**Kick-off: home hand trainer**

Stroke patients go home with a hand that no longer opens or closes by itself, and therapists can't visit every day. We want a powered rehabilitation glove for the right hand, with a table-top drive unit and a second glove for the healthy left hand, which leads the exercise. We plan 30,000 sets a year. It sells at the cheap end of its market, so cost comes right after safety.

**The hand**
- Medium adult hand. Along its back, the middle finger measures 46, 26 and 26 mm from knuckle to middle joint, end joint and tip.
- All five digits move from straight to a fist: at least 60° at the knuckle, 80° at the middle joint and 45° at the end joint; 40° and 50° at the thumb.
- Each fingertip holds 0.1 kg. Each joint is opened against 0.1 N·m of stiffness.
- Closing or opening takes no more than 10 s.
- The user can take any digit out of the exercise at the glove, without tools.

**Use**
- The training glove gets sweaty and is wiped clean, so it carries no electrics. With its line to the unit it weighs under 200 g. Glove and unit together stay under 750 g.
- The line reaches at least 1 m.
- The unit, without its line, fits in 145 x 125 x 65 mm and survives a fall from a table.
- Two hours on a charge, charged by USB-C.
- The healthy hand's glove has no cord and works from 1 m. Its battery can't be reached without a tool.
- One touch stops the drive even if the controller hangs. Whenever power is lost, the hand must be free.

**Our works**
We mould plastics and have our own sewing room. The sewing heads need flat work: nothing over 3 mm high may be on the cloth. Sewing hours are our scarcest labour.

---

**1. What a joint needs**

The worst closing case is a straight middle finger with 0.1 kg at its tip: 0.1 x 9.81 x 0.098 m = 0.10 N·m at the knuckle. The finger's weight and stiffness come on top, so I aim at 0.2 N·m. Opening needs 0.1 N·m. There are fourteen joints: three in each finger and two in the thumb.

**2. Air on the back of the digits**

Cables from motors in the unit are the alternative. A cable 10 mm under the knuckle needs only 20 N, but it can't push the hand open. That takes ten cables, sleeves along the line, and a clutch for each digit.

A bellows on the digit's back pushes under pressure and pulls under vacuum. The wearer's joints are the hinges, the palm carries only cloth, and the glove has no electrics.

**3. Bellows blown in a half-closed curl**

- **Size:** 17 mm over the crests, 10.5 mm in the troughs, 0.4 mm wall. The mean area is π x 6.675² = 140 mm², so 120 kPa pushes with 17 N. The axis lies 12.75 mm above the middle of the cloth, which gives 0.21 N·m. A 13 mm crest, with its axis 2 mm lower, would give only 0.13 N·m.
- **Curl:** the wearer's joint lies about 22 mm below the bellows' axis. A straight bellows would stretch 35 mm over a 90° middle joint. At an estimated 0.25 N/mm, that eats 9 of the 17 N. Blown with 48° of curl, it stretches 16 mm and loses 4 N.
- **Price of the curl:** straightening those 48° needs 18 mm of shortening. The ten folds fill 28 mm, and their 1.4 mm crests touch after 14 mm. The middle joint then stops about 12° short of straight.
- **Opening:** 65 kPa of vacuum pulls with 9 N at 22 mm, or 0.20 N·m. The folds' own spring leaves an estimated 0.12 to 0.15 N·m.
- **Making:** 14 x 30,000 = 420,000 a year. Moulded rubber would need a core stripped out of every fold; extrusion blowing needs none. I take a soft LDPE. Six shapes serve all fourteen places.
- **Joining:** necks are pushed into each other and heat-sealed. HDPE nipples and tip plugs weld to them.

**4. Flat sewing first, tall parts afterwards**

Each collar needs a grip, or pressure bows the bellows off the finger. Tall brackets can't pass our sewing heads. So each grip is two acetal pieces: a cleat 2.4 mm high, tacked to flat cloth, and an arch that snaps over the bellows and onto the cleat later. There are 27 at the waists and 10 at the ends. The end ones have a fork that takes the thrust, 140 mm² x 0.15 MPa = 21 N at stall.

The digit backs are neoprene that stretches along the digit. Woven tape under each inlet cleat spreads the thrust over the hand. A strap across the palm holds the glove down behind the knuckles.

**5. One air line and five hand valves**

Five electric valves in the unit would need five hoses. Five more solenoids at 16 g and four more hoses at 23 g add 172 g. Even less the 30 g or so of manifold and hand valves, that takes 645 g to about 790 g, over the limit. One hose feeds a distributor on the cuff instead, and each branch has a quarter-turn valve.

A plain shut-off would trap the air in its digit and keep it stiff after a power cut. So each plug has a groove, 2 mm wide and 0.6 mm deep, that joins the digit to the room when the valve is shut. One of the plug's two lugs is shallower than the other, or it could go in backwards and vent the line instead. With the valve open, only 0.9 mm of squeezed liner parts the line from the groove. A test must confirm that this holds 130 kPa, and that a shut digit empties.

The finger valves stand 17.5 mm apart with 24 mm handles. Each is 3.4 mm ahead of the next, so 3 mm thick handles lie side by side when shut, 0.4 mm apart. The trade-off is that all open digits share one pressure and can't follow separate patterns.

**6. A hand that goes free without power**

Two three-way solenoids each join their common port to the pump's outlet at rest and to its inlet when energised. One common port is the room, the other the glove. One coil closes the hand and the other opens it. With neither, glove and room are joined.

The start-and-stop key has its own touch chip, which cuts pump and solenoids without the controller. The pump stalls at 150 kPa, and I estimate that a bellows held at its collars stays straight up to 160 kPa. That margin is thin, so the tee in the pump's outlet line carries a relief valve that opens at 130 kPa. A pressure test must confirm that the bellows stay straight up to 160 kPa.

**7. Packing the table unit**

The case is 130 x 112 x 58 mm. The pump lies in the middle, solenoids beside its head, power board left, battery right. The two cells are stacked; side by side they would add 18.6 mm and make the case 149 mm wide.

The shells part at 28 mm height, through the axis of the air socket, so closing them traps it. Ribs at both ends of the pump and battery take their weight in a fall. The controls are five touch springs and 47 lights under one closed acrylic panel.

**8. The leading glove sends one signal**

Sensors on each finger would be wasted, since one air line can't copy five fingers. A single switch under a wide raised key in the palm is enough. It has a radio sender and a coin cell, in a case shut by a hook and a screw.

**Making**
- Injection moulding: ABS shells, mask, clamps, manifold and sender lid; acrylic panel; acetal air fittings, cleats and holders; HDPE nipples and plugs; PP sender base. Draft and straight pulls where possible, slides for side openings.
- Moulded EPDM: pump sleeve and valve liners.
- Die cutting: flat cloth, tapes, foam and tag. Fingertips and the leading glove's palm and thumb are stretched over forms.
- FR4 boards, etched and machine-placed; touch springs coiled from 0.5 mm spring steel wire.

**Bought**
- Diaphragm pump: 4 L/min, +150/−65 kPa, 68 g.
- Two 18650 cells: 7.4 V, 2,600 mAh, 96 g.
- Solenoids, tee with relief valve, pressure sensor, connectors, tubing, O-ring, feet, screws, coin cell.

**Hoses and wires**
- The glove hose is 4 x 6 mm and about 1.2 m long. The branches on the glove are laid with no bend under 15 mm radius.
- The tube to the air socket bends at 7.5 mm radius, so it has a 1.5 mm wall to stay open under vacuum.
- Pump, solenoids and battery have keyed plugs. The ten-way lead between the boards has a loop, so the opened top can lie beside the base.

**Assembly and service**
1. Screw in the power board. Lay in pump, solenoids, tubes and air socket as one group, then clamp them; the battery follows.
2. Build panel, mask and control board into the upper shell. Plug in, close with four screws and stick the feet over them.
3. Sew backs, tapes, fingertips, cleats, the manifold's pad and the straps flat, then the pockets. Fold the straps aside.
4. Seal each chain of bellows, test it for leaks, lay it on and snap the holders over it.
5. Fit valves and hoses, glue the manifold to its pad, and lay the straps round thumb and palm. The manifold lid comes last, so all six barbs stay in view.
6. Sew the band and the thumb to the leading glove's palm. Build the sender and slip it under the band.

The hose comes off with a quarter turn. Opening the unit means peeling off its feet.

**Check against the brief**
- Medium hand: met with the present curl; the middle finger's joints are spaced 46 and 26 mm, with 26 mm to the tip.
- Fist: laid out for 70°, 90° and 50°, thumb 45° and 60°; to be tested.
- Fully straight: missed on paper, by about 12° at the middle joints and less at the end joints. The middle bellows must be blown with 30° of curl, since 22 mm x 0.52 = 11.4 mm fits into their 14 mm even under a thicker finger, and the end bellows with as little per fold. That costs about 1.7 N more of closing force. With the present folds it also makes the middle finger 12 mm x 0.54 = 6.5 mm too long. One fold fewer in each of the two bellows takes back 5.6 mm, but shifts the joints, the thumb's too, and stretches every fold further in a fist. Folds, joint spacing and closing force must be worked out together.
- 0.1 kg at each tip: about 0.13 N·m is left at the fully bent index and little knuckles against 0.10 needed for the load alone. The finger's own weight and stiffness come on top and must be worked in before release; to be tested.
- Opening against 0.1 N·m: 0.12 to 0.15 N·m estimated; to be tested.
- 10 s stroke: filling the vented glove takes some 170 cm³ of free air, 2.5 s at the pump's free flow and longer as pressure climbs; to be tested. Opening ends near the pump's limit of 65 kPa, where its flow fades, so its time has still to be calculated.
- Digits shut off by hand: provided for, with a quarter-turn valve and a 24 mm handle on each of the five branches; the seal is to be tested, as said above.
- No electrics on the training glove: met. Wiping clean: to be tested on cloth and seams.
- Mass: met by estimate, glove 170 g, with unit 645 g.
- Unit size: met, 130 x 112 x 58 mm.
- Reach: met, about 1.2 m.
- Two hours: met by calculation, 2.6 Ah / (0.55 + 0.22 + 0.25 A) = 2.5 h with pump, one solenoid and electronics always on.
- USB-C charging: socket fitted; the charger is to be tested on the first boards.
- Cordless from 1 m: to be tested on the first boards.
- Battery behind a tool: met, one screw.
- One-touch stop: provided for in the circuit; to be tested on the first boards.
- Free hand without power: met by the solenoids' rest position for every open digit, and by the groove in the valve's plug for a digit that is shut off. How fast a shut digit empties is to be tested.
- Fall from a table: to be tested, as is the fatigue life of the folds.
- Sewing height: met at the cleats, 2.4 mm against 3 mm. The formed fingertips and the leading glove's formed palm and thumb stand higher; a sewing trial must show that they press flat under the head. The manifold's pad, the straps and the leading glove's band and thumb would need hand stitching after the tall parts, so they are sewn on before them. The box is glued to its sewn pad, the straps stay folded aside until the bellows are on, and the sender goes in last, under the sewn band.
- 30,000 a year: tooling chosen for it. Cost and sewing hours: not costed; both are needed before the tools are ordered.

The model that follows still has the 48° curl, and that holds up its release.

design.py (build123d, millimetres) builds the pieces and their assembly, and ends with product, the parts list, where each made piece names the folder of its shop programs. Its other words: bodies: what moves as one, the first standing still; joins: how the copies of a body hold; joints: a tree, each at 0 in the pose drawn; holds_by: the pair that keeps a setting, or hand, or load; stops: copies that meet at the end of a range; followers: pushed along until they touch; cables: drawn only; order: each copy with the way it comes from, and how far; show: about six seconds of the product at work; along: threaded on before the wire is fixed; beside: lies by the product; slings: cloth or cord fast to two bodies; in_place: wound, tied or threaded where it sits; limbs: a latch, tab or flap that bends as part of its piece; yearly: how many are made in a year; spec: the ratings, loads, sizes and flows of such a product; turn: leaves its place by turning; drives: what moves each axis; tools: tool points with their payload. Part 1 of 3:

FILE: design.py
"""Pneumatic hand rehabilitation set: right training glove, pump unit and left mirror glove."""

import math
from collections import Counter, namedtuple
from itertools import accumulate

from build123d import *


# ---- Air fittings: 4 x 6 hose on the glove, 3 x 5 silicone tube inside the pump unit
HOSE_D, HOSE_BORE, HOSE_PASSAGE = 6, 4, 2.5
TUBE_D, TUBE_BORE, TUBE_PASSAGE, TUBE_BEND = 5, 3, 1.6, 7.5
SENSE_D, SENSE_BORE, SENSE_PASSAGE, SENSE_Z = 4.5, 2.5, 1, 43.5  # the thin tube to the pressure sensor
PORT_TUBE_D = 6  # the tube to the air port has a thick wall, so that its bend stays open under vacuum
BARB_L = 6

# ---- Pump unit: case
CASE_W, CASE_D, CASE_H, CASE_R = 130, 112, 58, 27
WALL, SEAM_Z, BASE_Z = 2.5, 28, 2.5
FLOOR_Z = BASE_Z + WALL
UPPER_DRAFT, LOWER_DRAFT, RIB_DRAFT = 1.5, 2, 0.6
TOP_EDGE, BOTTOM_EDGE = 3.5, 6
LIP_T, LIP_H, RIB_T = 1.15, 1.2, 1.2
CASE_SCREWS = [(x, y) for x in (-45, 45) for y in (-40.5, 40.5)]
BOSS_D, PILOT_D, SMALL_BOSS_D, SMALL_PILOT_D = 6.2, 2.3, 4.8, 1.8  # for 2.9 and 2.2 tapping screws
FOOT_D, FOOT_H = 12, 3
VENTS = [(x, -32) for x in (-12, -6, 0, 6, 12)]  # the pump breathes through the floor

# ---- Pump unit: face
PANEL_W, PANEL_D, PANEL_R, PANEL_T, ETCH = 116, 98, 20, 2, 0.3
PANEL_Z = CASE_H - PANEL_T
CEILING_Z = PANEL_Z - 2
KEYS = [(17.5 * k, -26) for k in range(-2, 3)]  # mode, plus, power, minus, start and pause
KEY_D, POWER_KEY_D = 12, 14.5
DIGITS_X, DIGITS_Y, SEGMENT_X, SEGMENT_Y, LIGHT_W = (-18.3, -6.5, 6.5, 18.3), 18.4, 3.2, 5.4, 1.3
SEGMENTS = [(0, SEGMENT_Y, 0), (SEGMENT_X, SEGMENT_Y / 2, 90), (SEGMENT_X, -SEGMENT_Y / 2, 90), (0, -SEGMENT_Y, 0),
            (-SEGMENT_X, -SEGMENT_Y / 2, 90), (-SEGMENT_X, SEGMENT_Y / 2, 90), (0, 0, 0)]
LEVEL_CENTRE_Y, LEVEL_R, LEVEL_STEP = 51.5, 58.5, 5.6
# each light: x, y, angle
DIGIT_LIGHTS = [[(x + dx, DIGITS_Y + dy, turn) for dx, dy, turn in SEGMENTS] for x in DIGITS_X]
COLON_LIGHTS = [(0, DIGITS_Y + dy, 90) for dy in (-2.7, 2.7)]
LEVEL_LIGHTS = [(LEVEL_R * math.sin(a := math.radians(k * LEVEL_STEP)), LEVEL_CENTRE_Y - LEVEL_R * math.cos(a), k * LEVEL_STEP) for k in range(-4, 5)]
CHARGE_LIGHTS = [(17.5 + 3.6 * k, 30.8, 90) for k in (-1, 0, 1)]
STATE_LIGHTS = [(32.3, DIGITS_Y + dy, 90) for dy in (-4, 4)] + [(x, 5.8, 0) for x in (-10, 0, 10)]  # run, pause, three modes
LIGHTS = [*sum(DIGIT_LIGHTS, []), *COLON_LIGHTS, *LEVEL_LIGHTS, *CHARGE_LIGHTS, *STATE_LIGHTS]
LIGHT_L = 3.8
MASK_CENTRE, MASK_W, MASK_D, MASK_H, MASK_T = (5, 12), 64, 46, 6, 1.5
MASK_PEGS, PEG_D, MASK_PLAY = [(-22, 30), (32, -5)], 2.5, 0.2
SPRING_D, SPRING_WIRE, SPRING_FREE = 7, 0.5, 7.5  # touch electrodes

# ---- Pump unit: boards
BOARD_T, BOARD_HOLE = 1.6, 2.4
CONTROL_OUTLINE = [(-44, -34, 3), (44, -34, 3), (44, 36, 3), (-44, 36, 3)]
CONTROL_SCREWS = [(-39, -14), (39, -14), (-39, 31), (40.5, 31)]
CONTROL_Z = PANEL_Z - MASK_H - BOARD_T
POWER_OUTLINE = [(-61.3, -33, 2), (-42.5, -33, 2), (-42.5, 1, 1), (-25, 1, 2), (-25, 34, 2), (-61.3, 34, 2)]
POWER_SCREWS = [(-57.5, -17), (-57.5, 30.5), (-28.5, 30.5)]
POWER_Z = 10
POWER_TOP = POWER_Z + BOARD_T
USB_AT, USB_W, USB_H, USB_L = (-62.4, -6), 8.9, 3.2, 6.8  # USB type C receptacle, at its mouth
USB_Z = POWER_TOP + USB_H / 2
SENSOR_AT, SENSOR_W, SENSOR_H, SENSOR_NOZZLE = (-50, -27), 7, 3.5, 3.1  # XGZP6859
PIN_PITCH, SOCKET_H, PLUG_H, LINK_PINS = 2, 6, 8, 10  # JST PH
# each socket: pins, x, y, angle
SOCKETS = {"fill": (2, -28.5, 7, 90), "draw": (2, -28.5, 14.5, 90), "pump": (2, -28.5, 22, 90), "battery": (3, -57.5, 20, 90), "link": (LINK_PINS, -43, 30, 0)}
CONTROL_SOCKET = (LINK_PINS, -39, 8, 90)

# ---- Pump unit: air side and battery
PUMP_Z, PUMP_FACE_Y, PUMP_HEAD_D, PUMP_HEAD_L, MOTOR_D, MOTOR_L, TERMINAL_X = 21, -11, 27, 27, 24.4, 31, 5
SLEEVE_D, SLEEVE_L, SLEEVE_GRIP, SLEEVE_SQUEEZE, PUMP_PLAY = 30, 48, 0.6, 0.6, 0.3
SOLENOID_X, SOLENOID_Y, SOLENOID_W, SOLENOID_H, SOLENOID_L, SOLENOID_HEAD = 32, -25, 13, 15, 20, 8
LINES_Y, LINES_Z, TEE_ARM = -26.5, (SEAM_Z, PUMP_Z), 2.5  # the blowing and the drawing line, each from the pump to both solenoids
BLOW_OFF_NECK, BLOW_OFF_D, BLOW_OFF_H = 4, 7, 10  # the relief valve on the blowing line's tee
CLIP_W, CLIP_GRIP = 3, 0.1
SADDLES_Y, CRADLES_Y = (-17, -5), (6, 32)
CLAMP_SCREWS = [(x, y) for x in (-20, 20) for y in CRADLES_Y]
PAD_W, PAD_L, PAD_T, PAD_SQUEEZE = 10, 20, 1.5, 0.5
COIL_Y = SOLENOID_Y + (SOLENOID_HEAD + SOLENOID_L) / 2
CLAMP_Z, CLAMP_T, CLAMP_FOOT_Z = SEAM_Z + SOLENOID_H / 2 + PAD_T - PAD_SQUEEZE, 2, 19
CELL_D, PACK_L, PACK_X, PACK_Z = 18.6, 67, 50.6, 15  # two 18650 cells in a sleeve, one above the other
PACK_TOP = PACK_Z + 1.5 * CELL_D
PACK_RIBS_Y = (-24, 2)
STRAP_SCREWS, STRAP_FOOT_Z, STRAP_W = [(32.5, 13), (32.5, 27)], 15, 24
STRAP_Y = sum(y for _, y in STRAP_SCREWS) / 2
PORT_D, PORT_MOUTH, PORT_BORE, PORT_DEPTH, PORT_CROSS, PORT_END, PORT_ARM = 12, 8.4, 7.6, 8.5, 13, 16, 5  # from the front wall inward
FLANGE_AT, FLANGE_T, FLANGE_W, FLANGE_H, FLANGE_RIB_L = 3, 2, 22, 15, 4.5
GRIP_D, GRIP_L, RING_AT, RING_BORE, RING_CORD = 10, 10, 5.6, 5, 1.5
CATCH_AT, CATCH_L, CATCH_W, CATCH_D, CATCH_PLAY = 1.5, 1.3, 3, 9.7, 0.2  # bayonet: two lugs on the plug turn a quarter behind the port's lip
PORT = Pos(0, -CASE_D / 2, SEAM_Z)

# ---- Training glove. Its frame: x toward the fingers, y toward the thumb, z = 0 on the cloth of the hand's back
CLOTH_T, WRAP_T, TAPE_T = 1.5, 2, 1
WRAP_W, WRAP_FLAT, WRAP_Y, WRAP_R, WRAP_LAP = 42, 34, -12, 18, 28
HEM_W, HEM_T = 5, 0.6
HAND_AT, HAND_HEADING, HAND_PITCH, HAND_ROLL = (138, 127.5), 166, 12.5, 18
HAND_Z = math.cos(math.radians(HAND_PITCH)) * (WRAP_R + WRAP_T + HEM_T - WRAP_Y * math.sin(math.radians(HAND_ROLL))
                                               + (WRAP_R + WRAP_T + CLOTH_T) * math.cos(math.radians(HAND_ROLL)))
HAND = Pos(*HAND_AT, HAND_Z) * Rot(0, 0, HAND_HEADING) * Rot(0, -HAND_PITCH, 0) * Rot(HAND_ROLL, 0, 0)
AIR_Z, BELLOWS_Z = 11, 12  # axes of the fingers' tubes and valves, and of the bellows
THUMB_FOLD_Y, THUMB_HEADING, THUMB_SLOPE, THUMB_FOLD_R, THUMB_X, THUMB_Y = 27, 10.5, 47, 12.5, 43, 11
SKIRT_R, EDGE_TURN, EDGE_DROP = 5, 110, 18

# Each bellows: its runs, as folds and degrees of bend at rest, with a plain collar before and after each run.
SECTIONS = {"Root": ((5, 0), (5, 4), (5, 4)), "Long": ((5, 0), (5, 9), (5, 0)), "Knuckle": ((5, 0), (4, 20), (3, 0)),
            "Middle": ((5, 24), (5, 24)), "End": ((4, 22), (3, 12)), "Short": ((5, 24),)}
CREST_D, TROUGH_D, FOLD_PITCH, COLLAR_L = 17, 10.5, 2.8, 7
BELLOWS_WALL, FOLD_R = 0.4, 0.5
HALF, NECK_BORE = COLLAR_L / 2, TROUGH_D - 2 * BELLOWS_WALL
ARCH_L, ARCH_W, ARCH_R, ARCH_FEET = 6.4, 15, 6, 18
ARCH_BORE, ARCH_BARB, WAIST_THROAT, END_THROAT, THROAT_Z = TROUGH_D + 0.1, 0.6, 9, 9.7, 8.6
FORK_T, FORK_PLAY, GROOVE_D, SHOULDER_T, SPIGOT_BORE = 1.6, 0.1, 8, 1.2, 5.6  # a fork of the end holder stands in a groove of the nipple or plug
CAP_D, CAP_L, NOSE_L, NOSE_R = 13, 2.6, 7, 4
NOSE_WALL = 1.3
GROOVE_X, CAP_X = FORK_PLAY - ARCH_L / 2, -ARCH_L / 2 - FORK_T - FORK_PLAY
NECK_X, INLET_FACE = GROOVE_X + SHOULDER_T, CAP_X - CAP_L
CLEAT_L, CLEAT_W, CLEAT_T, CLEAT_BAR, CLEAT_END, TAIL_L = 9.4, 12.4, 1.2, 3, 1.6, 12
STITCH_D, STITCH_X, STITCH_Y = 1.2, 5, 5.8
FINGER_W, FINGER_ROOT_W, POCKET_DEPTH, TIP_L, SLIT = 22, 18.6, 18, 11, 3
POCKET_R = FINGER_W / 2 - CLOTH_T
LAP_REAR, LAP_FRONT, LAP_W, LAP_T = 27, 15, 12, 0.5
# each finger: x, y and heading of its first holder
FINGERS = {"index": (81, 27.5, -4), "middle": (82, 2, -3), "ring": (71, -14, -16), "little": (69, -33.5, -23)}
CHAINS = {"index": ("Knuckle", "Middle", "End"), "middle": ("Long", "Middle", "End"), "ring": ("Long", "Middle", "End"),
          "little": ("Knuckle", "Middle", "Short"), "thumb": ("Root", "End")}
BASES, TIP_KINDS = {kinds[0] for kinds in CHAINS.values()}, {kinds[-1] for kinds in CHAINS.values()}
# each joint: name, flexion from straight in degrees, speed in degrees a second
FINGER_JOINTS = (("knuckle", 70, 35), ("middle joint", 90, 45), ("end joint", 50, 25))
THUMB_JOINTS = (("base", 45, 25), ("end joint", 60, 30))

VALVE_X, VALVE_PITCH, THUMB_VALVE_X = 32, 17.5, 13
VALVE_STEP = 3.4  # each finger's valve stands so far ahead of the next, so that shut handles lie side by side
VALVE_D, VALVE_H, VALVE_ARM, HANDLE_L, HANDLE_T, HANDLE_H = 9.6, 13, 5.5, 24, 3, 4.8
VALVE_BORE, VALVE_FLATS, LINER_H, LINER_SQUEEZE, STEM_D, PRONG_GAP, LUG_W, LUG_H = 7.2, 6.6, 6.4, 0.2, 5, 2.4, 2, 2.3
RELIEF_W, RELIEF_H, PORT_SINK = 3, 3.6, 3.1
LOW_LUG_H, VENT_R, VENT_DEPTH = 1.3, 1.5, 0.6  # the shallower lug, and the groove that vents a shut digit
BRANCHES_Y = [VALVE_PITCH * (1.5 - k) for k in range(4)]
BOX_FRONT, BOX_REAR, BOX_CORNER_X, BOX_CORNER_Y, BOX_HALF, BOX_H, BOX_WALL = 22, -19.5, 17, 33, 36, 18, 2
LID_T, LID_RIM = 1.6, 1.2
REAR_PORTS_Y = (-20, 20)  # main hose, thumb
GALLERY_L, GALLERY_W, GALLERY_FLOOR, GALLERY_TOP, GALLERY_WALL, GALLERY_RIBS_Y = 60, 9, -4, 3.4, 1.4, (-13, 13)
HOOK_W, HOOK_T, HOOK_BARB, HOOK_LEAD, HOOK_PLAY, LID_HOOK_L = 5, 1, 0.6, 1.4, 0.2, 7
STRAP_RISE, STRAP_TURN, STRAP_R, PATCH_AT, PATCH_TURN = 9, 89, 8.7, (44, -25), -14
PALM_R, PALM_TAB_X, PALM_TAB_W, PALM_TAB_L = 8, -11, 23, 22
LOOP_STRAIGHTS = (16, 27.5)
TAG_AT, TAG_RISE, TAG_D, TAG_NECK, TAG_REACH, TAG_T = 19.5, 15, 21, 9, 20, 0.3
TAG_R = HOSE_D / 2 + 0.03

# ---- Mirror glove. Its frame: x across the palm, y toward the fingers, z = 0 under its back
MIRROR_AT, MIRROR_TURN, MIRROR_TILT, MIRROR_EDGE = (80, -114), -27, 3.3, 69.5
MIRROR_FLAT = Pos(*MIRROR_AT) * Rot(0, 0, MIRROR_TURN)
MIRROR = MIRROR_FLAT * Pos(MIRROR_EDGE, 0, 0) * Rot(0, MIRROR_TILT, 0) * Pos(-MIRROR_EDGE, 0, 0)
MIRROR_L, CUFF_W, CUFF_L, PALM_H, PALM_EDGE, BINDING_W = 155, 100, 10, 8, 6.5, 7
CLEFTS, CLEFT_W = ((44, 126), (18, 128), (-16, 130)), 3.2
PALM_Z = CLOTH_T + PALM_H
WELT_D, WELT_BEND, WELT_Z, STALL_SEAM = 7, 6, 4.5, ((1, 12, 9.2), (10, 72, 8.2))  # raised seams round the clefts and along the thumb
THUMB_HOLE_Y, THUMB_HOLE_W, THUMB_HOLE_L = 22, 27, 33
STALL_AT, STALL_TURN, STALL_W, STALL_MOUTH, STALL_L, STALL_H = (-19.5, 38), -9, 41, 32, 65, 12
BAND_X, BAND_Y, BAND_W, POUCH_L, POUCH_W = (-27, 55), 102.5, 37, 47, 30
SENDER_X, SENDER_L, SENDER_W, SENDER_H, SENDER_WALL = 29.5, 42, 25, 8, 1.2
SENDER_BOARD_X, SENDER_BOARD_L, SENDER_BOARD_W, SENDER_BOARD_T, SENDER_BOARD_Z = -1, 34.5, 22, 1, 1.6
SENDER_SCREW, SENDER_WELL_D, SENDER_WELL_H, SENDER_SEAT_Z = (16.5, -7.9), 6, 1.4, 2.2  # the cell is reached with a screwdriver only
SENDER_SCREW_D, SENDER_SCREW_L = 1.6, 5
SENDER_HOOK_L, SENDER_HOOK_T = 5.4, 0.7
BUTTON_X, BUTTON_H, TONGUE_X, TONGUE_L, TONGUE_W, TONGUE_GAP = -11, 2.5, -17, 28, 15, 1.2
KEY_L, KEY_W, KEY_H, TONGUE_BEND, NUB_GAP = 22, 14, 1.2, 1.1, 0.2
SWITCH_L, SWITCH_W, SWITCH_H, PLUNGER_D, PLUNGER_FOOT, SWITCH_TRAVEL = 4.2, 3.2, 1.8, 1.9, 1.1, 0.25  # tactile switch PTS810
COIN_X, COIN_D, COIN_H, CLIP_T, CLIP_PRESS = 4.9, 20, 3.2, 0.25, 0.3  # CR2032 cell


# ================================================================ sketches and helpers

def outline(corners):
    """A face through corners (x, y) or (x, y, radius)."""
    with BuildSketch() as face:
        with BuildLine():
            Polyline(*[c[:2] for c in corners], close=True)
        make_face()
        for x, y, *radius in corners:
            if radius:
                fillet(face.vertices().sort_by_distance((x, y, 0))[0], radius[0])
    return face.sketch


def oblong(x0, y0, x1, y1, radius):
    return [(x0, y0, radius), (x1, y0, radius), (x1, y1, radius), (x0, y1, radius)]


def barb(start, bore, shoulder_from=None):
    """A hose barb along +x for a hose of that bore, as a half section; its shoulder may reach back to shoulder_from."""
    r = bore / 2
    back = [(start, 0)] if shoulder_from is None else [(shoulder_from, 0), (shoulder_from, r + 0.8), (start, r + 0.8)]
    return outline([*back, (start, r + 0.2), (start + 2.5, r + 0.2), (start + 2.5, r + 0.45), (start + BARB_L, r + 0.08), (start + BARB_L, 0)])


def nipple(start, bore, shoulder_from=None):
    with BuildPart() as part:
        revolve(barb(start, bore, shoulder_from), Axis.X)
    return part.part


def hook(face, length, thickness=HOOK_T):
    """Side view of a snap arm that rises from y = 0; its barb looks toward +x from the arm's outer face."""
    return outline([(face - thickness, 0), (face, 0), (face, length - HOOK_LEAD), (face + HOOK_BARB, length - HOOK_LEAD),
                    (face + HOOK_BARB, length - HOOK_LEAD + 0.3), (face - 0.1, length), (face - thickness, length)])


def hose(path, d, bore):
    with BuildPart() as part:
        with BuildSketch(Plane(path @ 0, z_dir=path % 0)):
            Circle(d / 2)
            Circle(bore / 2, mode=Mode.SUBTRACT)
        sweep(path=path)
    return part.part


def point(place, x=0, y=0, z=0):
    return (place * Pos(x, y, z)).position


def way(place, x=0, y=0, z=0):
    return point(place, x, y, z) - place.position


def run_between(start, end, through=(), straight=(BARB_L, BARB_L)):
    """A hose's path from one barb's root to another's, both along their +x: straight on the barbs, free between them."""
    a, b = point(start, straight[0]), point(end, -straight[1])
    free = Edge.make_spline([a, *map(Vector, through), b], [way(start, 1), way(end, 1)], scale=False)
    spans = math.ceil(free.length / 100)
    return Wire([Edge.make_line(start.position, a), *[free.trim(k / spans, (k + 1) / spans) for k in range(spans)], Edge.make_line(b, end.position)])


def arcs_between(start, end, straight=(BARB_L, BARB_L)):
    """As run_between, but in two arcs: the widest bend that a short hose has room for."""
    a, b, out, into = point(start, straight[0]), point(end, -straight[1]), way(start, 1), way(end, 1)
    span, lead = b - a, (b - a).dot(out + into)
    tangent = span.dot(span) / (lead + math.sqrt(lead ** 2 + 2 * (1 - out.dot(into)) * span.dot(span)))
    middle = (a + b + (out - into) * tangent) / 2
    return Wire([Edge.make_line(start.position, a), Edge.make_tangent_arc(a, out, middle), Edge.make_tangent_arc(b, -into, middle), Edge.make_line(b, end.position)])


# Cloth is cut flat, with its outer face at z = 0, and rolled downward. A fold begins at its line, whose +x points into the flap.
Fold = namedtuple("Fold", "line angle radius")
Cloth = namedtuple("Cloth", "corners thickness sides", defaults=((),))


def fold_width(angle, radius, thickness=CLOTH_T):
    return math.radians(angle) * (radius + thickness / 2)


def rolled(fold, thickness, share=1):
    """Takes the flat cloth that lies so far through a fold to its place."""
    outer, width = fold.radius + thickness, fold_width(fold.angle, fold.radius, thickness)
    return fold.line * Pos(0, 0, -outer) * Rot(0, fold.angle * share, 0) * Pos(-width * share, 0, outer) * fold.line.inverse()


def across(blank, fold, x):
    """From where to where the blank reaches along a fold, x beyond its line."""
    cut = blank.moved(fold.line.inverse()).intersect(Edge.make_line((x, -500), (x, 500)))
    ends = [v.Y for v in cut.vertices()]
    return min(ends), max(ends)


def draped(cloth):
    """The cloth as it lies in the glove: flats and rolls, from the middle out to each side."""
    t, blank = cloth.thickness, outline(cloth.corners).face()
    before = lambda face, fold: face.split(Plane(fold.line * Rot(0, 90, 0)), Keep.BOTTOM)
    middle, parts = blank, []
    for folds in cloth.sides:
        middle, rest, place = before(middle, folds[0]), blank, Location()
        for fold, following in zip(folds, [*folds[1:], None]):
            width, steps = fold_width(fold.angle, fold.radius, t), 16 if fold.angle > 120 else 8
            shares = [k / steps for k in range(steps + 1)]
            spans = [across(rest, fold, width * s) for s in shares]
            ribs = [Wire.make_polygon([(width * s, y, z) for y, z in ((a, 0), (b, 0), (b, -t), (a, -t))]).moved(place * rolled(fold, t, s) * fold.line)
                    for s, (a, b) in zip(shares, spans)]
            if all(math.dist(span, spans[0]) < 1e-4 for span in spans):
                parts.append(Solid.revolve(Face(ribs[0]), fold.angle, Axis((0, 0, -fold.radius - t), (0, 1, 0)).located(place * fold.line)))
            else:
                parts.append(Solid.make_loft(ribs))
            place, rest = place * rolled(fold, t), rest.split(Plane(fold.line * Pos(width, 0, 0) * Rot(0, 90, 0)), Keep.TOP)
            parts.append(Solid.extrude(before(rest, following) if following else rest, (0, 0, -t)).moved(place))
    with BuildPart() as part:
        extrude(middle, t, dir=(0, 0, -1))
        for flap in parts:
            add(flap)
    return part.part


def pillow(plan, height, edge):
    """The shape that cloth is stretched over: a plan, raised, with a round edge."""
    with BuildPart() as part:
        extrude(plan, height, dir=(0, 0, 1))
        fillet(part.edges().group_by(Axis.Z)[-1], edge)
    return part.part


# ================================================================ pump unit

def case_plan(inset, z):
    with BuildSketch(Plane.XY.offset(z)) as plan:
        RectangleRounded(CASE_W - 2 * inset, CASE_D - 2 * inset, CASE_R - inset)
    return plan.sketch


def post(d, z0, z1, places, draft=RIB_DRAFT):
    """Round posts or holes that are d across at z1 and widen toward z0."""
    wide = d + 2 * abs(z1 - z0) * math.tan(math.radians(draft))
    with BuildPart() as part:
        with Locations(*[(x, y, (z0 + z1) / 2) for x, y in places]):
            Cone(*((wide / 2, d / 2) if z1 > z0 else (d / 2, wide / 2)), abs(z1 - z0))
    return part.part


def rib(x0, y0, x1, y1, z0, z1):
    """A rib of that plan at z1, which thickens toward its root at z0."""
    more = abs(z1 - z0) * math.tan(math.radians(RIB_DRAFT))
    with BuildPart() as part:
        with BuildSketch(Plane.XY.offset(z0)):
            with Locations(((x0 + x1) / 2, (y0 + y1) / 2)):
                Rectangle(abs(x1 - x0) + 2 * more, abs(y1 - y0) + 2 * more)
        extrude(amount=z1 - z0, taper=RIB_DRAFT)
    return part.part


def light_windows(lights, z, margin=0):
    with BuildSketch(Plane.XY.offset(z)) as windows:
        with Locations(*[Pos(x, y) * Rot(0, 0, turn) for x, y, turn in lights]):
            SlotOverall(LIGHT_L + 2 * margin, LIGHT_W + 2 * margin)
    return windows.sketch


def make_upper_shell():
    with BuildPart() as backstops:  # these take the battery's weight in a fall
        for y in PACK_RIBS_Y:
            add(rib(PACK_X - 5.5, y - RIB_T / 2, CASE_W / 2 - 2, y + RIB_T / 2, CASE_H - WALL, PACK_TOP - 3))
        with Locations((PACK_X, 0, PACK_Z + CELL_D)):
            Cylinder(CELL_D / 2 + 0.5, CASE_D, rotation=(90, 0, 0), mode=Mode.SUBTRACT)
    with BuildPart() as part:
        extrude(case_plan(0, SEAM_Z), CASE_H - SEAM_Z, taper=UPPER_DRAFT)
        fillet(part.edges().group_by(Axis.Z)[-1], TOP_EDGE)
        extrude(case_plan(WALL, SEAM_Z), CASE_H - WALL - SEAM_Z, taper=UPPER_DRAFT, mode=Mode.SUBTRACT)
        fillet(part.edges().filter_by_position(Axis.Z, CASE_H - WALL - 0.01, CASE_H - WALL + 0.01), 1)
        extrude(case_plan(WALL - LIP_T - 0.15, SEAM_Z), LIP_H + 0.2, mode=Mode.SUBTRACT)
        # the panel's recess
        with BuildSketch(Plane.XY.offset(CEILING_Z)):
            RectangleRounded(PANEL_W + 3.5, PANEL_D + 3.5, PANEL_R + 1.75)
        extrude(amount=PANEL_Z - CEILING_Z)
        with BuildSketch(Plane.XY.offset(PANEL_Z)):
            RectangleRounded(PANEL_W + 0.3, PANEL_D + 0.3, PANEL_R + 0.15)
        extrude(amount=PANEL_T, mode=Mode.SUBTRACT)
        add(backstops.part)
        # bosses, those for the case screws tied to the wall, all cored from under the panel
        add(post(BOSS_D, CEILING_Z, SEAM_Z, CASE_SCREWS))
        add(post(SMALL_BOSS_D, CEILING_Z, CONTROL_Z + BOARD_T, CONTROL_SCREWS))
        for x, y in CASE_SCREWS:
            add(rib(x - RIB_T / 2, y, x + RIB_T / 2, math.copysign(CASE_D / 2 - 2, y), CASE_H - WALL, SEAM_Z + 10))
        add(post(PILOT_D - 0.25, SEAM_Z, SEAM_Z + 13, CASE_SCREWS), mode=Mode.SUBTRACT)
        add(post(3, PANEL_Z, SEAM_Z + 15, CASE_SCREWS), mode=Mode.SUBTRACT)
        with BuildSketch(Plane.XY.offset(PANEL_Z)):
            with Locations(MASK_CENTRE):
                RectangleRounded(MASK_W + 0.4, MASK_D + 0.4, 3.2)
            with Locations(*KEYS):
                Circle(SPRING_D / 2 + 1)
            with Locations(*CONTROL_SCREWS):
                Circle(SMALL_PILOT_D / 2)
        extrude(amount=-MASK_H, mode=Mode.SUBTRACT)
        with Locations(PORT):
            Cylinder(PORT_D / 2 + 0.1, 4 * WALL, rotation=(90, 0, 0), mode=Mode.SUBTRACT)
    return part.part


def usb_opening():
    """The way for a USB type C plug: 9.2 x 3.5 through the wall, in a recess that lets its moulding come up to the socket."""
    with BuildPart() as part:
        with BuildSketch(Plane.YZ.offset(-CASE_W / 2 - 1)):
            with Locations((USB_AT[1], USB_Z)):
                SlotOverall(9.2, 3.5)
        extrude(amount=WALL + 2)
        with BuildSketch(Plane.YZ.offset(-CASE_W / 2 - 1)):
            with Locations((USB_AT[1], USB_Z)):
                RectangleRounded(13, 7, 1)
        extrude(amount=CASE_W / 2 + 1 + USB_AT[0] - 0.35)
    return part.part


def make_lower_shell():
    half = RIB_T / 2
    with BuildPart() as cradles:
        for y in CRADLES_Y:
            add(rib(CLAMP_SCREWS[0][0], y - half, CLAMP_SCREWS[-1][0], y + half, FLOOR_Z, CLAMP_FOOT_Z - 3))
        for y in (-26, 26):
            add(rib(PACK_X - CELL_D / 2, y - half, CASE_W / 2 - 2.4, y + half, FLOOR_Z, PACK_Z - 5))
        with Locations((0, 0, PUMP_Z)):
            Cylinder(SLEEVE_D / 2, CASE_D, rotation=(90, 0, 0), mode=Mode.SUBTRACT)
        # the pump's end stops: one before its head, and one round the motor behind the sleeve
        face, tail = PUMP_FACE_Y - PUMP_PLAY, PUMP_FACE_Y + SLEEVE_L + PUMP_PLAY
        add(rib(-9, face - RIB_T, 9, face, FLOOR_Z, PUMP_Z - 7))
        for x in (-5, 5):
            add(rib(x - half, face - 6, x + half, face - half, FLOOR_Z, PUMP_Z - 8))
        add(rib(-SLEEVE_D / 2, tail, SLEEVE_D / 2, tail + RIB_T, FLOOR_Z, PUMP_Z - 7))
        with Locations((0, tail, PUMP_Z)):
            Cylinder(MOTOR_D / 2 + 0.7, 4 * RIB_T, rotation=(90, 0, 0), mode=Mode.SUBTRACT)
        with Locations((PACK_X, 0, PACK_Z)):
            Cylinder(CELL_D / 2, CASE_D, rotation=(90, 0, 0), mode=Mode.SUBTRACT)
        for side in (-1, 1):
            x, seat = side * SOLENOID_X, SEAM_Z - SOLENOID_H / 2
            for y in SADDLES_Y:
                add(rib(x - SOLENOID_W / 2 - 1.7, y - half, x + SOLENOID_W / 2 + 1.7, y + half, FLOOR_Z, seat + 3))
            with Locations((x, 0, seat + 5)):
                Box(SOLENOID_W + 0.2, CASE_D, 10, mode=Mode.SUBTRACT)
            behind_flange = -CASE_D / 2 + FLANGE_AT + FLANGE_T + 0.15
            near, far = side * (PORT_D / 2 + 0.8), side * (PORT_D / 2 + 2.3)  # the port's flange bears on these, and can't turn
            add(rib(near, behind_flange, far, behind_flange + FLANGE_RIB_L, FLOOR_Z, SEAM_Z))
            add(rib(near + side * 0.05, 2.3 - CASE_D / 2, far - side * 0.05, behind_flange + 1, FLOOR_Z, SEAM_Z - FLANGE_H / 2 - 0.2))
        add(rib(USB_AT[0] + 0.1, USB_AT[1] - 8, USB_AT[0] + 0.8, USB_AT[1] + 8, FLOOR_Z, USB_Z + 5))  # backs the socket's recess
    with BuildPart() as part:
        extrude(case_plan(0, SEAM_Z), BASE_Z - SEAM_Z, taper=LOWER_DRAFT)
        fillet(part.edges().group_by(Axis.Z)[0], BOTTOM_EDGE)
        extrude(case_plan(WALL - LIP_T, SEAM_Z), LIP_H)
        extrude(case_plan(WALL, SEAM_Z), LIP_H, mode=Mode.SUBTRACT)
        extrude(case_plan(WALL, SEAM_Z), FLOOR_Z - SEAM_Z, taper=LOWER_DRAFT, mode=Mode.SUBTRACT)
        fillet(part.edges().filter_by_position(Axis.Z, FLOOR_Z - 0.01, FLOOR_Z + 0.01), BOTTOM_EDGE - WALL)
        add(cradles.part)
        for side in (-1, 1):  # the battery's end stops
            add(rib(PACK_X + 2 - half, side * (PACK_L / 2 + 0.25), PACK_X + 2 + half, side * (PACK_L / 2 + 6), FLOOR_Z - 0.5, PACK_Z + 4))
        # screw wells under the feet, and bosses for clamps and board
        add(post(9.2, FLOOR_Z, SEAM_Z, CASE_SCREWS))
        add(post(6.2, BASE_Z, SEAM_Z - WALL, CASE_SCREWS), mode=Mode.SUBTRACT)
        for places, top, boss, pilot in ((CLAMP_SCREWS, CLAMP_FOOT_Z, BOSS_D, PILOT_D), (STRAP_SCREWS, STRAP_FOOT_Z, BOSS_D, PILOT_D),
                                         (POWER_SCREWS, POWER_Z, SMALL_BOSS_D, SMALL_PILOT_D)):
            add(post(boss, FLOOR_Z - 0.5, top, places))
            add(post(pilot - 0.15, top, FLOOR_Z - 0.5, places), mode=Mode.SUBTRACT)
        with Locations(*[(x, y, SEAM_Z) for x, y in CASE_SCREWS]):
            Cylinder(1.6, 2 * WALL, mode=Mode.SUBTRACT)
        with Locations(*[(x, y, BASE_Z) for x, y in CASE_SCREWS]):
            Cylinder(FOOT_D / 2 + 0.15, 2 * (FOOT_H - BASE_Z), mode=Mode.SUBTRACT)
        with BuildSketch(Plane.XY.offset(BASE_Z)):
            with Locations(*VENTS):
                SlotOverall(12, 1.6, rotation=90)
        extrude(amount=WALL, mode=Mode.SUBTRACT)
        with Locations(PORT):
            Cylinder(PORT_D / 2 + 0.1, 2 * WALL + 1, rotation=(90, 0, 0), mode=Mode.SUBTRACT)
            Box(PORT_D + 0.2, 2 * WALL + 1, 2 * LIP_H, align=(Align.CENTER, Align.CENTER, Align.MIN), mode=Mode.SUBTRACT)
        add(usb_opening(), mode=Mode.SUBTRACT)
    return part.part


def make_face_panel():
    with BuildPart() as part:
        with BuildSketch():
            RectangleRounded(PANEL_W, PANEL_D, PANEL_R)
        extrude(amount=PANEL_T)
        # frosted windows that the lights shine through, and a ring that leads the finger to each key
        extrude(light_windows(LIGHTS, PANEL_T), -ETCH, mode=Mode.SUBTRACT)
        with BuildSketch(Plane.XY.offset(PANEL_T)):
            for x, y in KEYS:
                with Locations((x, y)):
                    Circle((KEY_D if x else POWER_KEY_D) / 2)
                    Circle((KEY_D if x else POWER_KEY_D) / 2 - 1, mode=Mode.SUBTRACT)
        extrude(amount=-ETCH, mode=Mode.SUBTRACT)
    return part.part


def make_light_mask():  # a well for each light; it lies on two pegs, shut in between board and panel
    under = MASK_H - MASK_T
    digit_w, digit_h = 2 * SEGMENT_X + LIGHT_W + 2.4, 2 * SEGMENT_Y + LIGHT_W + 2.4
    with BuildPart() as part:
        with BuildSketch(Plane.XY.offset(under)):
            with Locations(MASK_CENTRE):
                RectangleRounded(MASK_W, MASK_D, 3)
        extrude(amount=MASK_T - MASK_PLAY)
        with BuildSketch(Plane.XY.offset(under)):
            with Locations((DIGITS_X[0], DIGITS_Y), (DIGITS_X[-1], DIGITS_Y)):
                RectangleRounded(digit_w, digit_h, 2.5)
            with Locations((0, DIGITS_Y)):
                RectangleRounded(2 * DIGITS_X[2] + digit_w, digit_h, 2.5)
            with Locations(CHARGE_LIGHTS[1][:2]):
                RectangleRounded(11, LIGHT_L + 2.4, 1.5)
            with Locations(*[Pos(x, y) * Rot(0, 0, turn) for x, y, turn in STATE_LIGHTS]):
                SlotOverall(LIGHT_L + 2.4, LIGHT_W + 2.4)
            SlotArc(Edge.make_circle(LEVEL_R, Plane((0, LEVEL_CENTRE_Y, 0)), 270 - 4.3 * LEVEL_STEP, 270 + 4.3 * LEVEL_STEP), LIGHT_W + 2.5)
        extrude(amount=-under, taper=1)
        extrude(light_windows(LIGHTS, MASK_H, 0.08), -MASK_H, taper=RIB_DRAFT, mode=Mode.SUBTRACT)
        add(post(2, 0, under, [(x, DIGITS_Y + side * SEGMENT_Y / 2) for x in DIGITS_X for side in (-1, 1)]), mode=Mode.SUBTRACT)
        add(post(3.6, under, 0, MASK_PEGS))
        with Locations(*MASK_PEGS):
            Cylinder((PEG_D - MASK_PLAY) / 2, BOARD_T + 0.6, align=(Align.CENTER, Align.CENTER, Align.MAX))
        chamfer(part.edges().group_by(Axis.Z)[0], 0.4)
    return part.part


def bare_board(corners, thickness, holes):
    with BuildPart() as part:
        extrude(outline(corners), thickness, dir=(0, 0, 1))
        for (x, y), d in holes:
            with Locations((x, y, thickness)):
                Hole(d / 2)
    return part.part


CONTROL_HOLES = [(at, BOARD_HOLE) for at in CONTROL_SCREWS] + [(at, PEG_D) for at in MASK_PEGS]
POWER_HOLES = [(at, BOARD_HOLE) for at in POWER_SCREWS]
NOTCH_X, NOTCH_Y = SENDER_SCREW[0] - SENDER_BOARD_X - SENDER_WELL_D / 2 - 0.2, SENDER_SCREW[1] + SENDER_WELL_D / 2 + 0.2  # round the screw's well: it goes in one way only
SENDER_OUTLINE = [(-SENDER_BOARD_L / 2, -SENDER_BOARD_W / 2, 3), (NOTCH_X, -SENDER_BOARD_W / 2, 1), (NOTCH_X, NOTCH_Y, 1.5), (SENDER_BOARD_L / 2, NOTCH_Y, 1),
                  (SENDER_BOARD_L / 2, SENDER_BOARD_W / 2, 3), (-SENDER_BOARD_L / 2, SENDER_BOARD_W / 2, 3)]


def make_control_board():
    return bare_board(CONTROL_OUTLINE, BOARD_T, CONTROL_HOLES)


def make_power_board():
    return bare_board(POWER_OUTLINE, BOARD_T, POWER_HOLES)


def make_touch_spring():
    with BuildPart() as part:
        with BuildSketch():
            Circle(SPRING_D / 2)
            Circle(SPRING_D / 2 - SPRING_WIRE, mode=Mode.SUBTRACT)
        extrude(amount=MASK_H)
    return part.part


def make_pump_sleeve():
    with BuildPart() as part:
        with BuildSketch(Plane.XZ):
            head, motor = (PUMP_HEAD_D - SLEEVE_GRIP) / 2, (MOTOR_D - SLEEVE_GRIP) / 2
            Polygon((head, 0), (SLEEVE_D / 2, 0), (SLEEVE_D / 2, SLEEVE_L), (motor, SLEEVE_L), (motor, PUMP_HEAD_L), (head, PUMP_HEAD_L), align=None)
        revolve(axis=Axis.Z)
    return part.part


def make_pump_clamp():  # holds the pump in its cradles and the solenoids in their saddles
    wing, side, front, step, rear = SOLENOID_X + SOLENOID_W / 2, 25.5, COIL_Y - PAD_L / 2 - 0.5, COIL_Y + PAD_L / 2 + 0.5, CRADLES_Y[1] + 6
    depth = CLAMP_FOOT_Z - CLAMP_Z
    with BuildPart() as part:
        extrude(outline([(-wing, front, 2), (wing, front, 2), (wing, step, 2), (side, step, 2), (side, rear, 5), (-side, rear, 5),
                         (-side, step, 2), (-wing, step, 2)]), CLAMP_T, dir=(0, 0, 1))
        with BuildSketch():
            with Locations((0, sum(CRADLES_Y) / 2)):
                RectangleRounded(22, 16, 4)
        extrude(amount=CLAMP_T, mode=Mode.SUBTRACT)
        for y in CRADLES_Y:
            add(rib(CLAMP_SCREWS[0][0], y - RIB_T / 2, CLAMP_SCREWS[-1][0], y + RIB_T / 2, 0, -4))
        with Locations((0, 0, PUMP_Z - SLEEVE_SQUEEZE - CLAMP_Z)):
            Cylinder(SLEEVE_D / 2, CASE_D, rotation=(90, 0, 0), mode=Mode.SUBTRACT)
        add(post(8.8, 0, depth, CLAMP_SCREWS))
        add(post(6, CLAMP_T, depth + CLAMP_T, CLAMP_SCREWS), mode=Mode.SUBTRACT)
        with Locations(*[(x, y, CLAMP_T) for x, y in CLAMP_SCREWS]):
            Hole(1.6)
    return part.part


def make_battery_clamp():
    toe, wall, far, top, t = STRAP_SCREWS[0][0] - 5, PACK_X - CELL_D / 2 - 0.2, PACK_X + CELL_D / 2, PACK_TOP + PAD_T - PAD_SQUEEZE, CLAMP_T
    with BuildPart() as part:
        with BuildSketch(Plane.XZ):
            add(outline([(toe, STRAP_FOOT_Z), (wall, STRAP_FOOT_Z, 3), (wall, top, 1), (far - t, top, 1), (far - t, top - 4), (far, top - 4),
                         (far, top + t, 3), (wall - t, top + t, 3), (wall - t, STRAP_FOOT_Z + t, 1), (toe, STRAP_FOOT_Z + t)]))
        extrude(amount=STRAP_W / 2, both=True, taper=RIB_DRAFT)
        with Locations(*[(x, y - STRAP_Y, STRAP_FOOT_Z) for x, y in STRAP_SCREWS]):
            Cylinder(1.6, 3 * t, mode=Mode.SUBTRACT)
    return part.part


FOAM_PAD = Cloth(oblong(-PAD_W / 2, -PAD_L / 2, PAD_W / 2, PAD_L / 2, 1), PAD_T)  # under the clamps, on the battery and on each solenoid


def make_foam_pad():
    return draped(FOAM_PAD)


def bayonet_bar(d, width, start, end):
    """Two lugs along +y, to left and right, or the ways for them."""
    with BuildPart() as part:
        with BuildSketch(Plane.XZ.offset(-start)):
            Circle(d / 2)
            Rectangle(d + 1, width, mode=Mode.INTERSECT)
        extrude(amount=start - end)
    return part.part


def port_bore():
    """The mouth is wider than the O-ring, so that the bayonet's edges can't nick it."""
    mouth, bore = PORT_MOUTH / 2, PORT_BORE / 2
    with BuildPart() as part:
        with BuildSketch():
            Polygon((0, 0), (mouth + 0.3, 0), (mouth, 0.3), (mouth, FLANGE_AT), (bore + 0.04, FLANGE_AT + 1), (bore - 0.04, PORT_DEPTH), (1.5, PORT_DEPTH),
                    (1.4, PORT_CROSS + 1.5), (0, PORT_CROSS + 1.5), align=None)
        revolve(axis=Axis.Y)
        add(bayonet_bar(CATCH_D + 2 * CATCH_PLAY, CATCH_W + 2 * CATCH_PLAY, 0, FLANGE_AT))
    return part.part


def make_air_port():
    """Socket for the hose plug along +y, with a barb on the right for the draw solenoid and one on the left for the pressure sensor."""
    r = PORT_D / 2
    with BuildPart() as part:
        with BuildSketch():
            Polygon((0, 0), (r, 0), (r, PORT_DEPTH + 1.5), (3, PORT_DEPTH + 1.5), (3, PORT_END), (0, PORT_END), align=None)
        revolve(axis=Axis.Y)
        for turn in (0, 180):  # a window for each lug's quarter turn; its far edge is the stop
            with Locations(Rot(0, turn, 0) * Pos(-CATCH_W / 2 - 0.1, CATCH_AT - CATCH_PLAY, 0)):
                Box((CATCH_W + CATCH_D) / 2 + 0.1 + CATCH_PLAY, CATCH_L + 2 * CATCH_PLAY, r, align=Align.MIN, mode=Mode.SUBTRACT)
        with BuildSketch(Plane.XY):
            with Locations((0, FLANGE_AT + FLANGE_T / 2)):
                Rectangle(FLANGE_W, FLANGE_T)
        extrude(amount=FLANGE_H / 2, both=True, taper=RIB_DRAFT)
        for turn, bore in ((0, TUBE_BORE), (180, SENSE_BORE)):
            with Locations(Pos(0, PORT_CROSS) * Rot(0, 0, turn)):
                add(nipple(PORT_ARM, bore, 0))
        add(port_bore(), mode=Mode.SUBTRACT)
        for turn, d in ((90, TUBE_PASSAGE), (-90, SENSE_PASSAGE)):
            with Locations(Pos(0, PORT_CROSS) * Rot(0, turn, 0)):
                Cylinder(d / 2, PORT_ARM + BARB_L, align=(Align.CENTER, Align.CENTER, Align.MIN), mode=Mode.SUBTRACT)
    return part.part


def make_hose_plug():
    """Along +x out of the port: a spigot with the O-ring and two lugs, a ribbed grip, and the hose's barb."""
    spigot, collar, groove, grip = PORT_BORE / 2 - 0.12, PORT_MOUTH / 2 - 0.15, RING_BORE / 2 + 0.12, GRIP_D / 2
    with BuildPart() as part:
        with BuildSketch():
            Polygon((0.3 - PORT_DEPTH, 0), (0.3 - PORT_DEPTH, spigot - 0.5), (0.8 - PORT_DEPTH, spigot), (-RING_AT - 1, spigot), (-RING_AT - 1, groove),
                    (1 - RING_AT, groove), (1 - RING_AT, spigot), (-CATCH_AT - CATCH_L - 0.5, spigot), (-CATCH_AT - CATCH_L, collar), (0, collar), (0, grip),
                    (GRIP_L - 1, grip), (GRIP_L, grip - 1), (GRIP_L, 0), align=None)
            with Locations((GRIP_L / 2 - 0.5, grip)):
                with GridLocations(3.2, 0, 2, 1):
                    Rectangle(1.4, 3, mode=Mode.SUBTRACT)
        revolve(axis=Axis.X)
        with Locations(Rot(90, 0, 0) * Rot(0, 0, 90)):
            add(bayonet_bar(CATCH_D, CATCH_W, CATCH_AT, CATCH_AT + CATCH_L))
        add(nipple(GRIP_L, HOSE_BORE))
        Cylinder(HOSE_PASSAGE / 2, 2 * (GRIP_L + BARB_L), rotation=(0, 90, 0), mode=Mode.SUBTRACT)
    return part.part


# ---------------------------------------------------------------- bought parts of the pump unit

def open_nipple(start=0, shoulder_from=None):
    with BuildPart() as part:
        add(nipple(start, TUBE_BORE, shoulder_from))
        Cylinder(TUBE_PASSAGE / 2, 2 * (start + BARB_L), rotation=(0, 90, 0), mode=Mode.SUBTRACT)
    return part.part


def make_pump():
    """Along +y from the face of its head; the upper nozzle blows, the lower one draws."""
    with BuildPart() as part:
        with BuildSketch():
            Polygon((0, 0), (PUMP_HEAD_D / 2, 0), (PUMP_HEAD_D / 2, PUMP_HEAD_L), (MOTOR_D / 2, PUMP_HEAD_L), (MOTOR_D / 2, PUMP_HEAD_L + MOTOR_L),
                    (3.2, PUMP_HEAD_L + MOTOR_L), (3.2, PUMP_HEAD_L + MOTOR_L + 1.5), (0, PUMP_HEAD_L + MOTOR_L + 1.5), align=None)
        revolve(axis=Axis.Y)
        with Locations(*[Pos(0, 0, z - PUMP_Z) * Rot(0, 0, -90) for z in LINES_Z]):
            add(open_nipple())
        with Locations(*[(side * TERMINAL_X, PUMP_HEAD_L + MOTOR_L + 1.5, 8) for side in (-1, 1)]):
            Box(2, 3, 0.5)
    return part.part


def make_solenoid(side):
    """At the middle of its head. The common port looks toward -y; of the two on that side, the upper is open at rest and the lower with the coil on."""
    drop = SEAM_Z - LINES_Z[1] + 3
    with BuildPart() as part:
        with Locations((0, 0, SOLENOID_W / 2)):
            Box(SOLENOID_W, SOLENOID_HEAD, SOLENOID_W / 2 + drop, align=(Align.CENTER, Align.CENTER, Align.MAX))
        with Locations((0, (SOLENOID_HEAD + SOLENOID_L) / 2)):
            Box(SOLENOID_W, SOLENOID_L, SOLENOID_H)
            Box(SOLENOID_W, SOLENOID_L - 2.4, SOLENOID_H - 2.4, mode=Mode.SUBTRACT)
            Cylinder(SOLENOID_W / 2 - 0.5, SOLENOID_L, rotation=(90, 0, 0))
        with Locations(Pos(0, -SOLENOID_HEAD / 2) * Rot(0, 0, -90),
                       *[Pos(side * SOLENOID_W / 2, LINES_Y - SOLENOID_Y, z - SEAM_Z) * Rot(0, 0, 90 - 90 * side) for z in LINES_Z]):
            add(open_nipple())
    return part.part


def make_tee():
    with BuildPart() as part:
        with Locations(*[Rot(0, 0, turn) for turn in (0, 90, 180)]):
            add(nipple(TEE_ARM, TUBE_BORE, 0))
        Cylinder(TUBE_PASSAGE / 2, 2 * (TEE_ARM + BARB_L), rotation=(0, 90, 0), mode=Mode.SUBTRACT)
        Cylinder(TUBE_PASSAGE / 2, TEE_ARM + BARB_L, rotation=(-90, 0, 0), align=(Align.CENTER, Align.CENTER, Align.MIN), mode=Mode.SUBTRACT)
    return part.part


def make_relief_tee():
    """For the blowing line: a tee with a spring relief valve on top, which blows off into the case."""
    foot = TUBE_D / 2 + 0.5
    with BuildPart() as part:
        add(make_tee())
        with Locations((0, 0, TUBE_PASSAGE / 2 + 0.4)):
            Cylinder(BLOW_OFF_NECK / 2, foot, align=(Align.CENTER, Align.CENTER, Align.MIN))
        with Locations((0, 0, foot)):
            Cylinder(BLOW_OFF_D / 2, BLOW_OFF_H, align=(Align.CENTER, Align.CENTER, Align.MIN))
        Cylinder(TUBE_PASSAGE / 2, foot + 2, align=(Align.CENTER, Align.CENTER, Align.MIN), mode=Mode.SUBTRACT)
    return part.part


def make_tube_clip():
    """A spring band with two ears, round the tube on the sensor's plain nozzle."""
    with BuildPart() as part:
        with BuildSketch():
            Circle(SENSE_D / 2 + 0.3)
            for turn in (-25, 25):
                with Locations(Rot(0, 0, turn) * Pos(SENSE_D / 2 + 1.2, 0)):
                    Rectangle(2.4, 0.4)
            Circle(SENSE_D / 2 - CLIP_GRIP, mode=Mode.SUBTRACT)
        extrude(amount=CLIP_W)
    return part.part


def make_battery():
    with BuildPart() as part:
        with BuildSketch(Plane.XZ):
            with Locations((0, CELL_D / 2)):
                SlotCenterToCenter(CELL_D, CELL_D, rotation=90)
        extrude(amount=PACK_L / 2, both=True)
        fillet(part.edges().group_by(Axis.Y)[0] + part.edges().group_by(Axis.Y)[-1], 1)
    return part.part


def make_pressure_sensor():
    with BuildPart() as part:
        Box(SENSOR_W, SENSOR_W, SENSOR_H, align=(Align.CENTER, Align.CENTER, Align.MIN))
        with BuildSketch(Plane.XY.offset(SENSOR_H)):
            Circle(SENSOR_NOZZLE / 2)
            Circle(SENSE_PASSAGE / 2, mode=Mode.SUBTRACT)
        extrude(amount=BARB_L)
    return part.part


def make_usb_socket():
    with BuildPart() as part:
        with BuildSketch(Plane.YZ):
            RectangleRounded(USB_W, USB_H, 1.3)
        extrude(amount=USB_L)
        with BuildSketch(Plane.YZ):
            RectangleRounded(USB_W - 0.6, USB_H - 0.6, 1)
            Rectangle(6.7, 0.7, mode=Mode.SUBTRACT)
        extrude(amount=USB_L - 1.5, mode=Mode.SUBTRACT)
    return part.part


def make_socket(pins):
    with BuildPart() as part:
        Box(pins * PIN_PITCH + 1.9, 4.5, SOCKET_H, align=(Align.CENTER, Align.CENTER, Align.MIN))
        with Locations((0, 0, SOCKET_H)):
            Box(pins * PIN_PITCH + 0.9, 3.5, 9, mode=Mode.SUBTRACT)
        with Locations((0, -2, SOCKET_H)):
            Box(pins * PIN_PITCH - 2.6, 1, 9, mode=Mode.SUBTRACT)
    return part.part


def make_plug(pins):
    with BuildPart() as part:
        with BuildSketch(Plane.XY.offset(SOCKET_H - 4.5)):
            Rectangle(pins * PIN_PITCH + 0.94, 3.5)
            with Locations((0, -2)):
                Rectangle(pins * PIN_PITCH - 2.8, 0.5)  # its key
        extrude(amount=PLUG_H - SOCKET_H + 4.5)
    return part.part


def bent_tube(*corners, d=TUBE_D, bore=TUBE_BORE):
    with BuildLine() as path:
        FilletPolyline(*corners, radius=TUBE_BEND)
    return hose(path.wire(), d, bore)


def straight_tube(length, d=TUBE_D, bore=TUBE_BORE):
    with BuildPart() as part:
        with BuildSketch(Plane.YZ):
            Circle(d / 2)
            Circle(bore / 2, mode=Mode.SUBTRACT)
        extrude(amount=length)
    return part.part


def make_pump_tube():
    return straight_tube(PUMP_FACE_Y - LINES_Y - TEE_ARM)


def make_valve_tube():
    return straight_tube(SOLENOID_X - SOLENOID_W / 2 - TEE_ARM)

def make_port_tube():
    y = PORT_CROSS - CASE_D / 2
    return bent_tube((SOLENOID_X, SOLENOID_Y - SOLENOID_HEAD / 2, SEAM_Z), (SOLENOID_X, y, SEAM_Z), (PORT_ARM, y, SEAM_Z), d=PORT_TUBE_D)


def make_sensor_tube():
    (x, y), front, rise = SENSOR_AT, PORT_CROSS - CASE_D / 2, -PORT_ARM - BARB_L - TUBE_BEND - 1
    return bent_tube((-PORT_ARM, front, SEAM_Z), (rise, front, SEAM_Z), (rise, front, SENSE_Z), (x, y, SENSE_Z), (x, y, POWER_TOP + SENSOR_H), d=SENSE_D, bore=SENSE_BORE)


def make_tapping_screw(d, length):
    with BuildPart() as part:
        with BuildSketch(Plane.XZ):
            Polygon((0, -length), (0.1 * d, -length), (d / 2, 0.8 * d - length), (d / 2, 0), (0.95 * d, 0), (0.95 * d, 0.48 * d),
                    (0.62 * d, 0.83 * d), (0, 0.83 * d), align=None)
        revolve(axis=Axis.Z)
        with Locations((0, 0, 0.83 * d)):
            Box(d, 0.22 * d, 0.8 * d, mode=Mode.SUBTRACT)
            Box(0.22 * d, d, 0.8 * d, mode=Mode.SUBTRACT)
    return part.part


def make_foot():
    with BuildPart() as part:
        Cone(0.42 * FOOT_D, FOOT_D / 2, FOOT_H, align=(Align.CENTER, Align.CENTER, Align.MAX))
    return part.part


def make_o_ring():
    with BuildPart() as part:
        Torus((RING_BORE + RING_CORD) / 2, RING_CORD / 2)
    return part.part


# ================================================================ training glove: digits

THUMB_LINE = Pos(0, THUMB_FOLD_Y) * Rot(0, 0, THUMB_HEADING)
THUMB_FOLD = Fold(THUMB_LINE * Rot(0, 0, 90), THUMB_SLOPE, THUMB_FOLD_R)
WING_FLAT = THUMB_LINE * Pos(0, fold_width(THUMB_SLOPE, THUMB_FOLD_R))
THUMB_AXIS = rolled(THUMB_FOLD, CLOTH_T) * WING_FLAT * Pos(0, THUMB_Y)
ROOTS = {digit: Pos(x, y) * Rot(0, 0, heading) for digit, (x, y, heading) in FINGERS.items()} | {"thumb": THUMB_AXIS * Pos(THUMB_X, 0)}


def runs(kind):
    """Of one bellows, or of several in a row."""
    return [run for name in kind.split() for run in SECTIONS[name]]


def collars(kind):
    """How far along a bellows' axis the middles of its collars lie."""
    return [0, *accumulate(folds * FOLD_PITCH + COLLAR_L for folds, _ in runs(kind))]


def bends(kind):
    """Each curved run: where it begins, its length, its angle, and the radius of the cloth's top under it."""
    return [(collar + HALF, folds * FOLD_PITCH, angle, folds * FOLD_PITCH / math.radians(angle) - BELLOWS_Z)
            for collar, (folds, angle) in zip(collars(kind), runs(kind)) if angle]


def curl(kind):
    return sum(angle for _, angle in runs(kind))


def hinge_at(kind):
    """The wearer's joint lies under the middle of the bend."""
    return sum((start + length / 2) * angle for start, length, angle, _ in bends(kind)) / curl(kind)


def along(kind, s):
    """The place on the cloth under a bellows, s along its axis from the middle of its first collar."""
    place, done = Location(), 0
    for start, length, angle, r in bends(kind):
        if s > start:
            curved = min(s - start, length)
            place, done = place * Pos(start - done, 0, -r) * Rot(0, angle * curved / length, 0) * Pos(0, 0, r), start + curved
    return place * Pos(s - done, 0, 0)


def slope(place):
    """By how many degrees a place's x points down."""
    return math.degrees(math.asin(-way(place, x=1).Z))


def chord(start, end):
    """A place at one point that looks toward another, in the plane of a digit."""
    return Pos(start) * Rot(0, math.degrees(math.atan2(start.Z - end.Z, end.X - start.X)), 0)


def parison_line(kind):
    """A bellows' own frame: its x runs from its first collar to its last, as the parison hangs."""
    return chord(Vector(0, 0, BELLOWS_Z), point(along(kind, collars(kind)[-1]), z=BELLOWS_Z))


def on_axis(kind, s):
    return parison_line(kind).inverse() * along(kind, s) * Pos(0, 0, BELLOWS_Z)


def bellows_profile(kind, inset, waste):
    """The outline as lines and arcs. Each point: a distance along the bellows, a step from there along its tangent, and a radius."""
    trough, half = TROUGH_D / 2 - inset, FOLD_PITCH / 2
    low, high = (TROUGH_D - BELLOWS_WALL) / 2 + FOLD_R, (CREST_D - BELLOWS_WALL) / 2 - FOLD_R  # centres of the rounds in trough and crest
    flank = math.atan2(high - low, half) + math.asin(2 * FOLD_R / math.hypot(high - low, half))
    arcs = []
    for collar, (folds, _) in zip(collars(kind), runs(kind)):
        for k in range(2 * folds + 1):
            centre, r, up = (high, CREST_D / 2 - inset - high, 1) if k % 2 else (low, low - trough, -1)
            first, last = -flank * (k > 0), flank * (k < 2 * folds)
            arcs.append([(collar + HALF + k * half, r * math.sin(a), centre + up * r * math.cos(a)) for a in (first, (first + last) / 2, last)])
    if kind not in BASES:  # its first neck is a wall's thickness smaller, and goes into the bellows before it
        arcs[0] = [(s, step, r - BELLOWS_WALL) for s, step, r in arcs[0]]
    parts = [[(-waste[0], 0, arcs[0][0][2]), arcs[0][0]]]
    for arc, following in zip(arcs, [*arcs[1:], [(collars(kind)[-1] + waste[1], 0, trough)]]):
        parts += [arc, [arc[-1], following[0]]]
    return parts


def neck_reach(kind):
    """How far the necks run on past the middles of the first and the last collar. They are cut square to the parison, and so are longest below."""
    spigot = HALF + NECK_BORE * math.tan(math.radians(-slope(on_axis(kind, 0))))
    return -NECK_X if kind in BASES else spigot, -NECK_X if kind in TIP_KINDS else HALF - 0.1


def bellows_form(kind, inset=0):
    """The outside of a bellows, or the room in it, before its necks are cut."""
    ring = lambda s, step, r: Wire.make_circle(r, Plane(on_axis(kind, s) * Pos(step, 0, 0) * Rot(0, 90, 0)))
    profile = bellows_profile(kind, inset, [reach + 2 for reach in neck_reach(kind)])
    skin = [Shell.make_loft([ring(*at) for at in part], ruled=len(part) == 2).face() for part in profile]
    return Solid(Shell([Face(ring(*profile[0][0])), *skin, Face(ring(*profile[-1][-1]))])).fix()


# A run of five folds has a rate of 0.5 N/mm. It keeps its shape down to -110 kPa and, held by both collars, stays straight up to 160 kPa.
def bellows(kind):
    first, last = neck_reach(kind)
    with BuildPart() as part:
        add(bellows_form(kind))
        add(bellows_form(kind, BELLOWS_WALL), mode=Mode.SUBTRACT)
        split(bisect_by=Plane.YZ.offset(point(on_axis(kind, -first), z=-(TROUGH_D if kind in BASES else NECK_BORE) / 2).X), keep=Keep.TOP)
        split(bisect_by=Plane.YZ.offset(point(on_axis(kind, collars(kind)[-1] + last), z=-TROUGH_D / 2).X), keep=Keep.BOTTOM)
    return part.part


def make_root_bellows():
    return bellows("Root")


def make_long_bellows():
    return bellows("Long")


def make_knuckle_bellows():
    return bellows("Knuckle")


def make_middle_bellows():
    return bellows("Middle")


def make_end_bellows():
    return bellows("End")


def make_short_bellows():
    return bellows("Short")
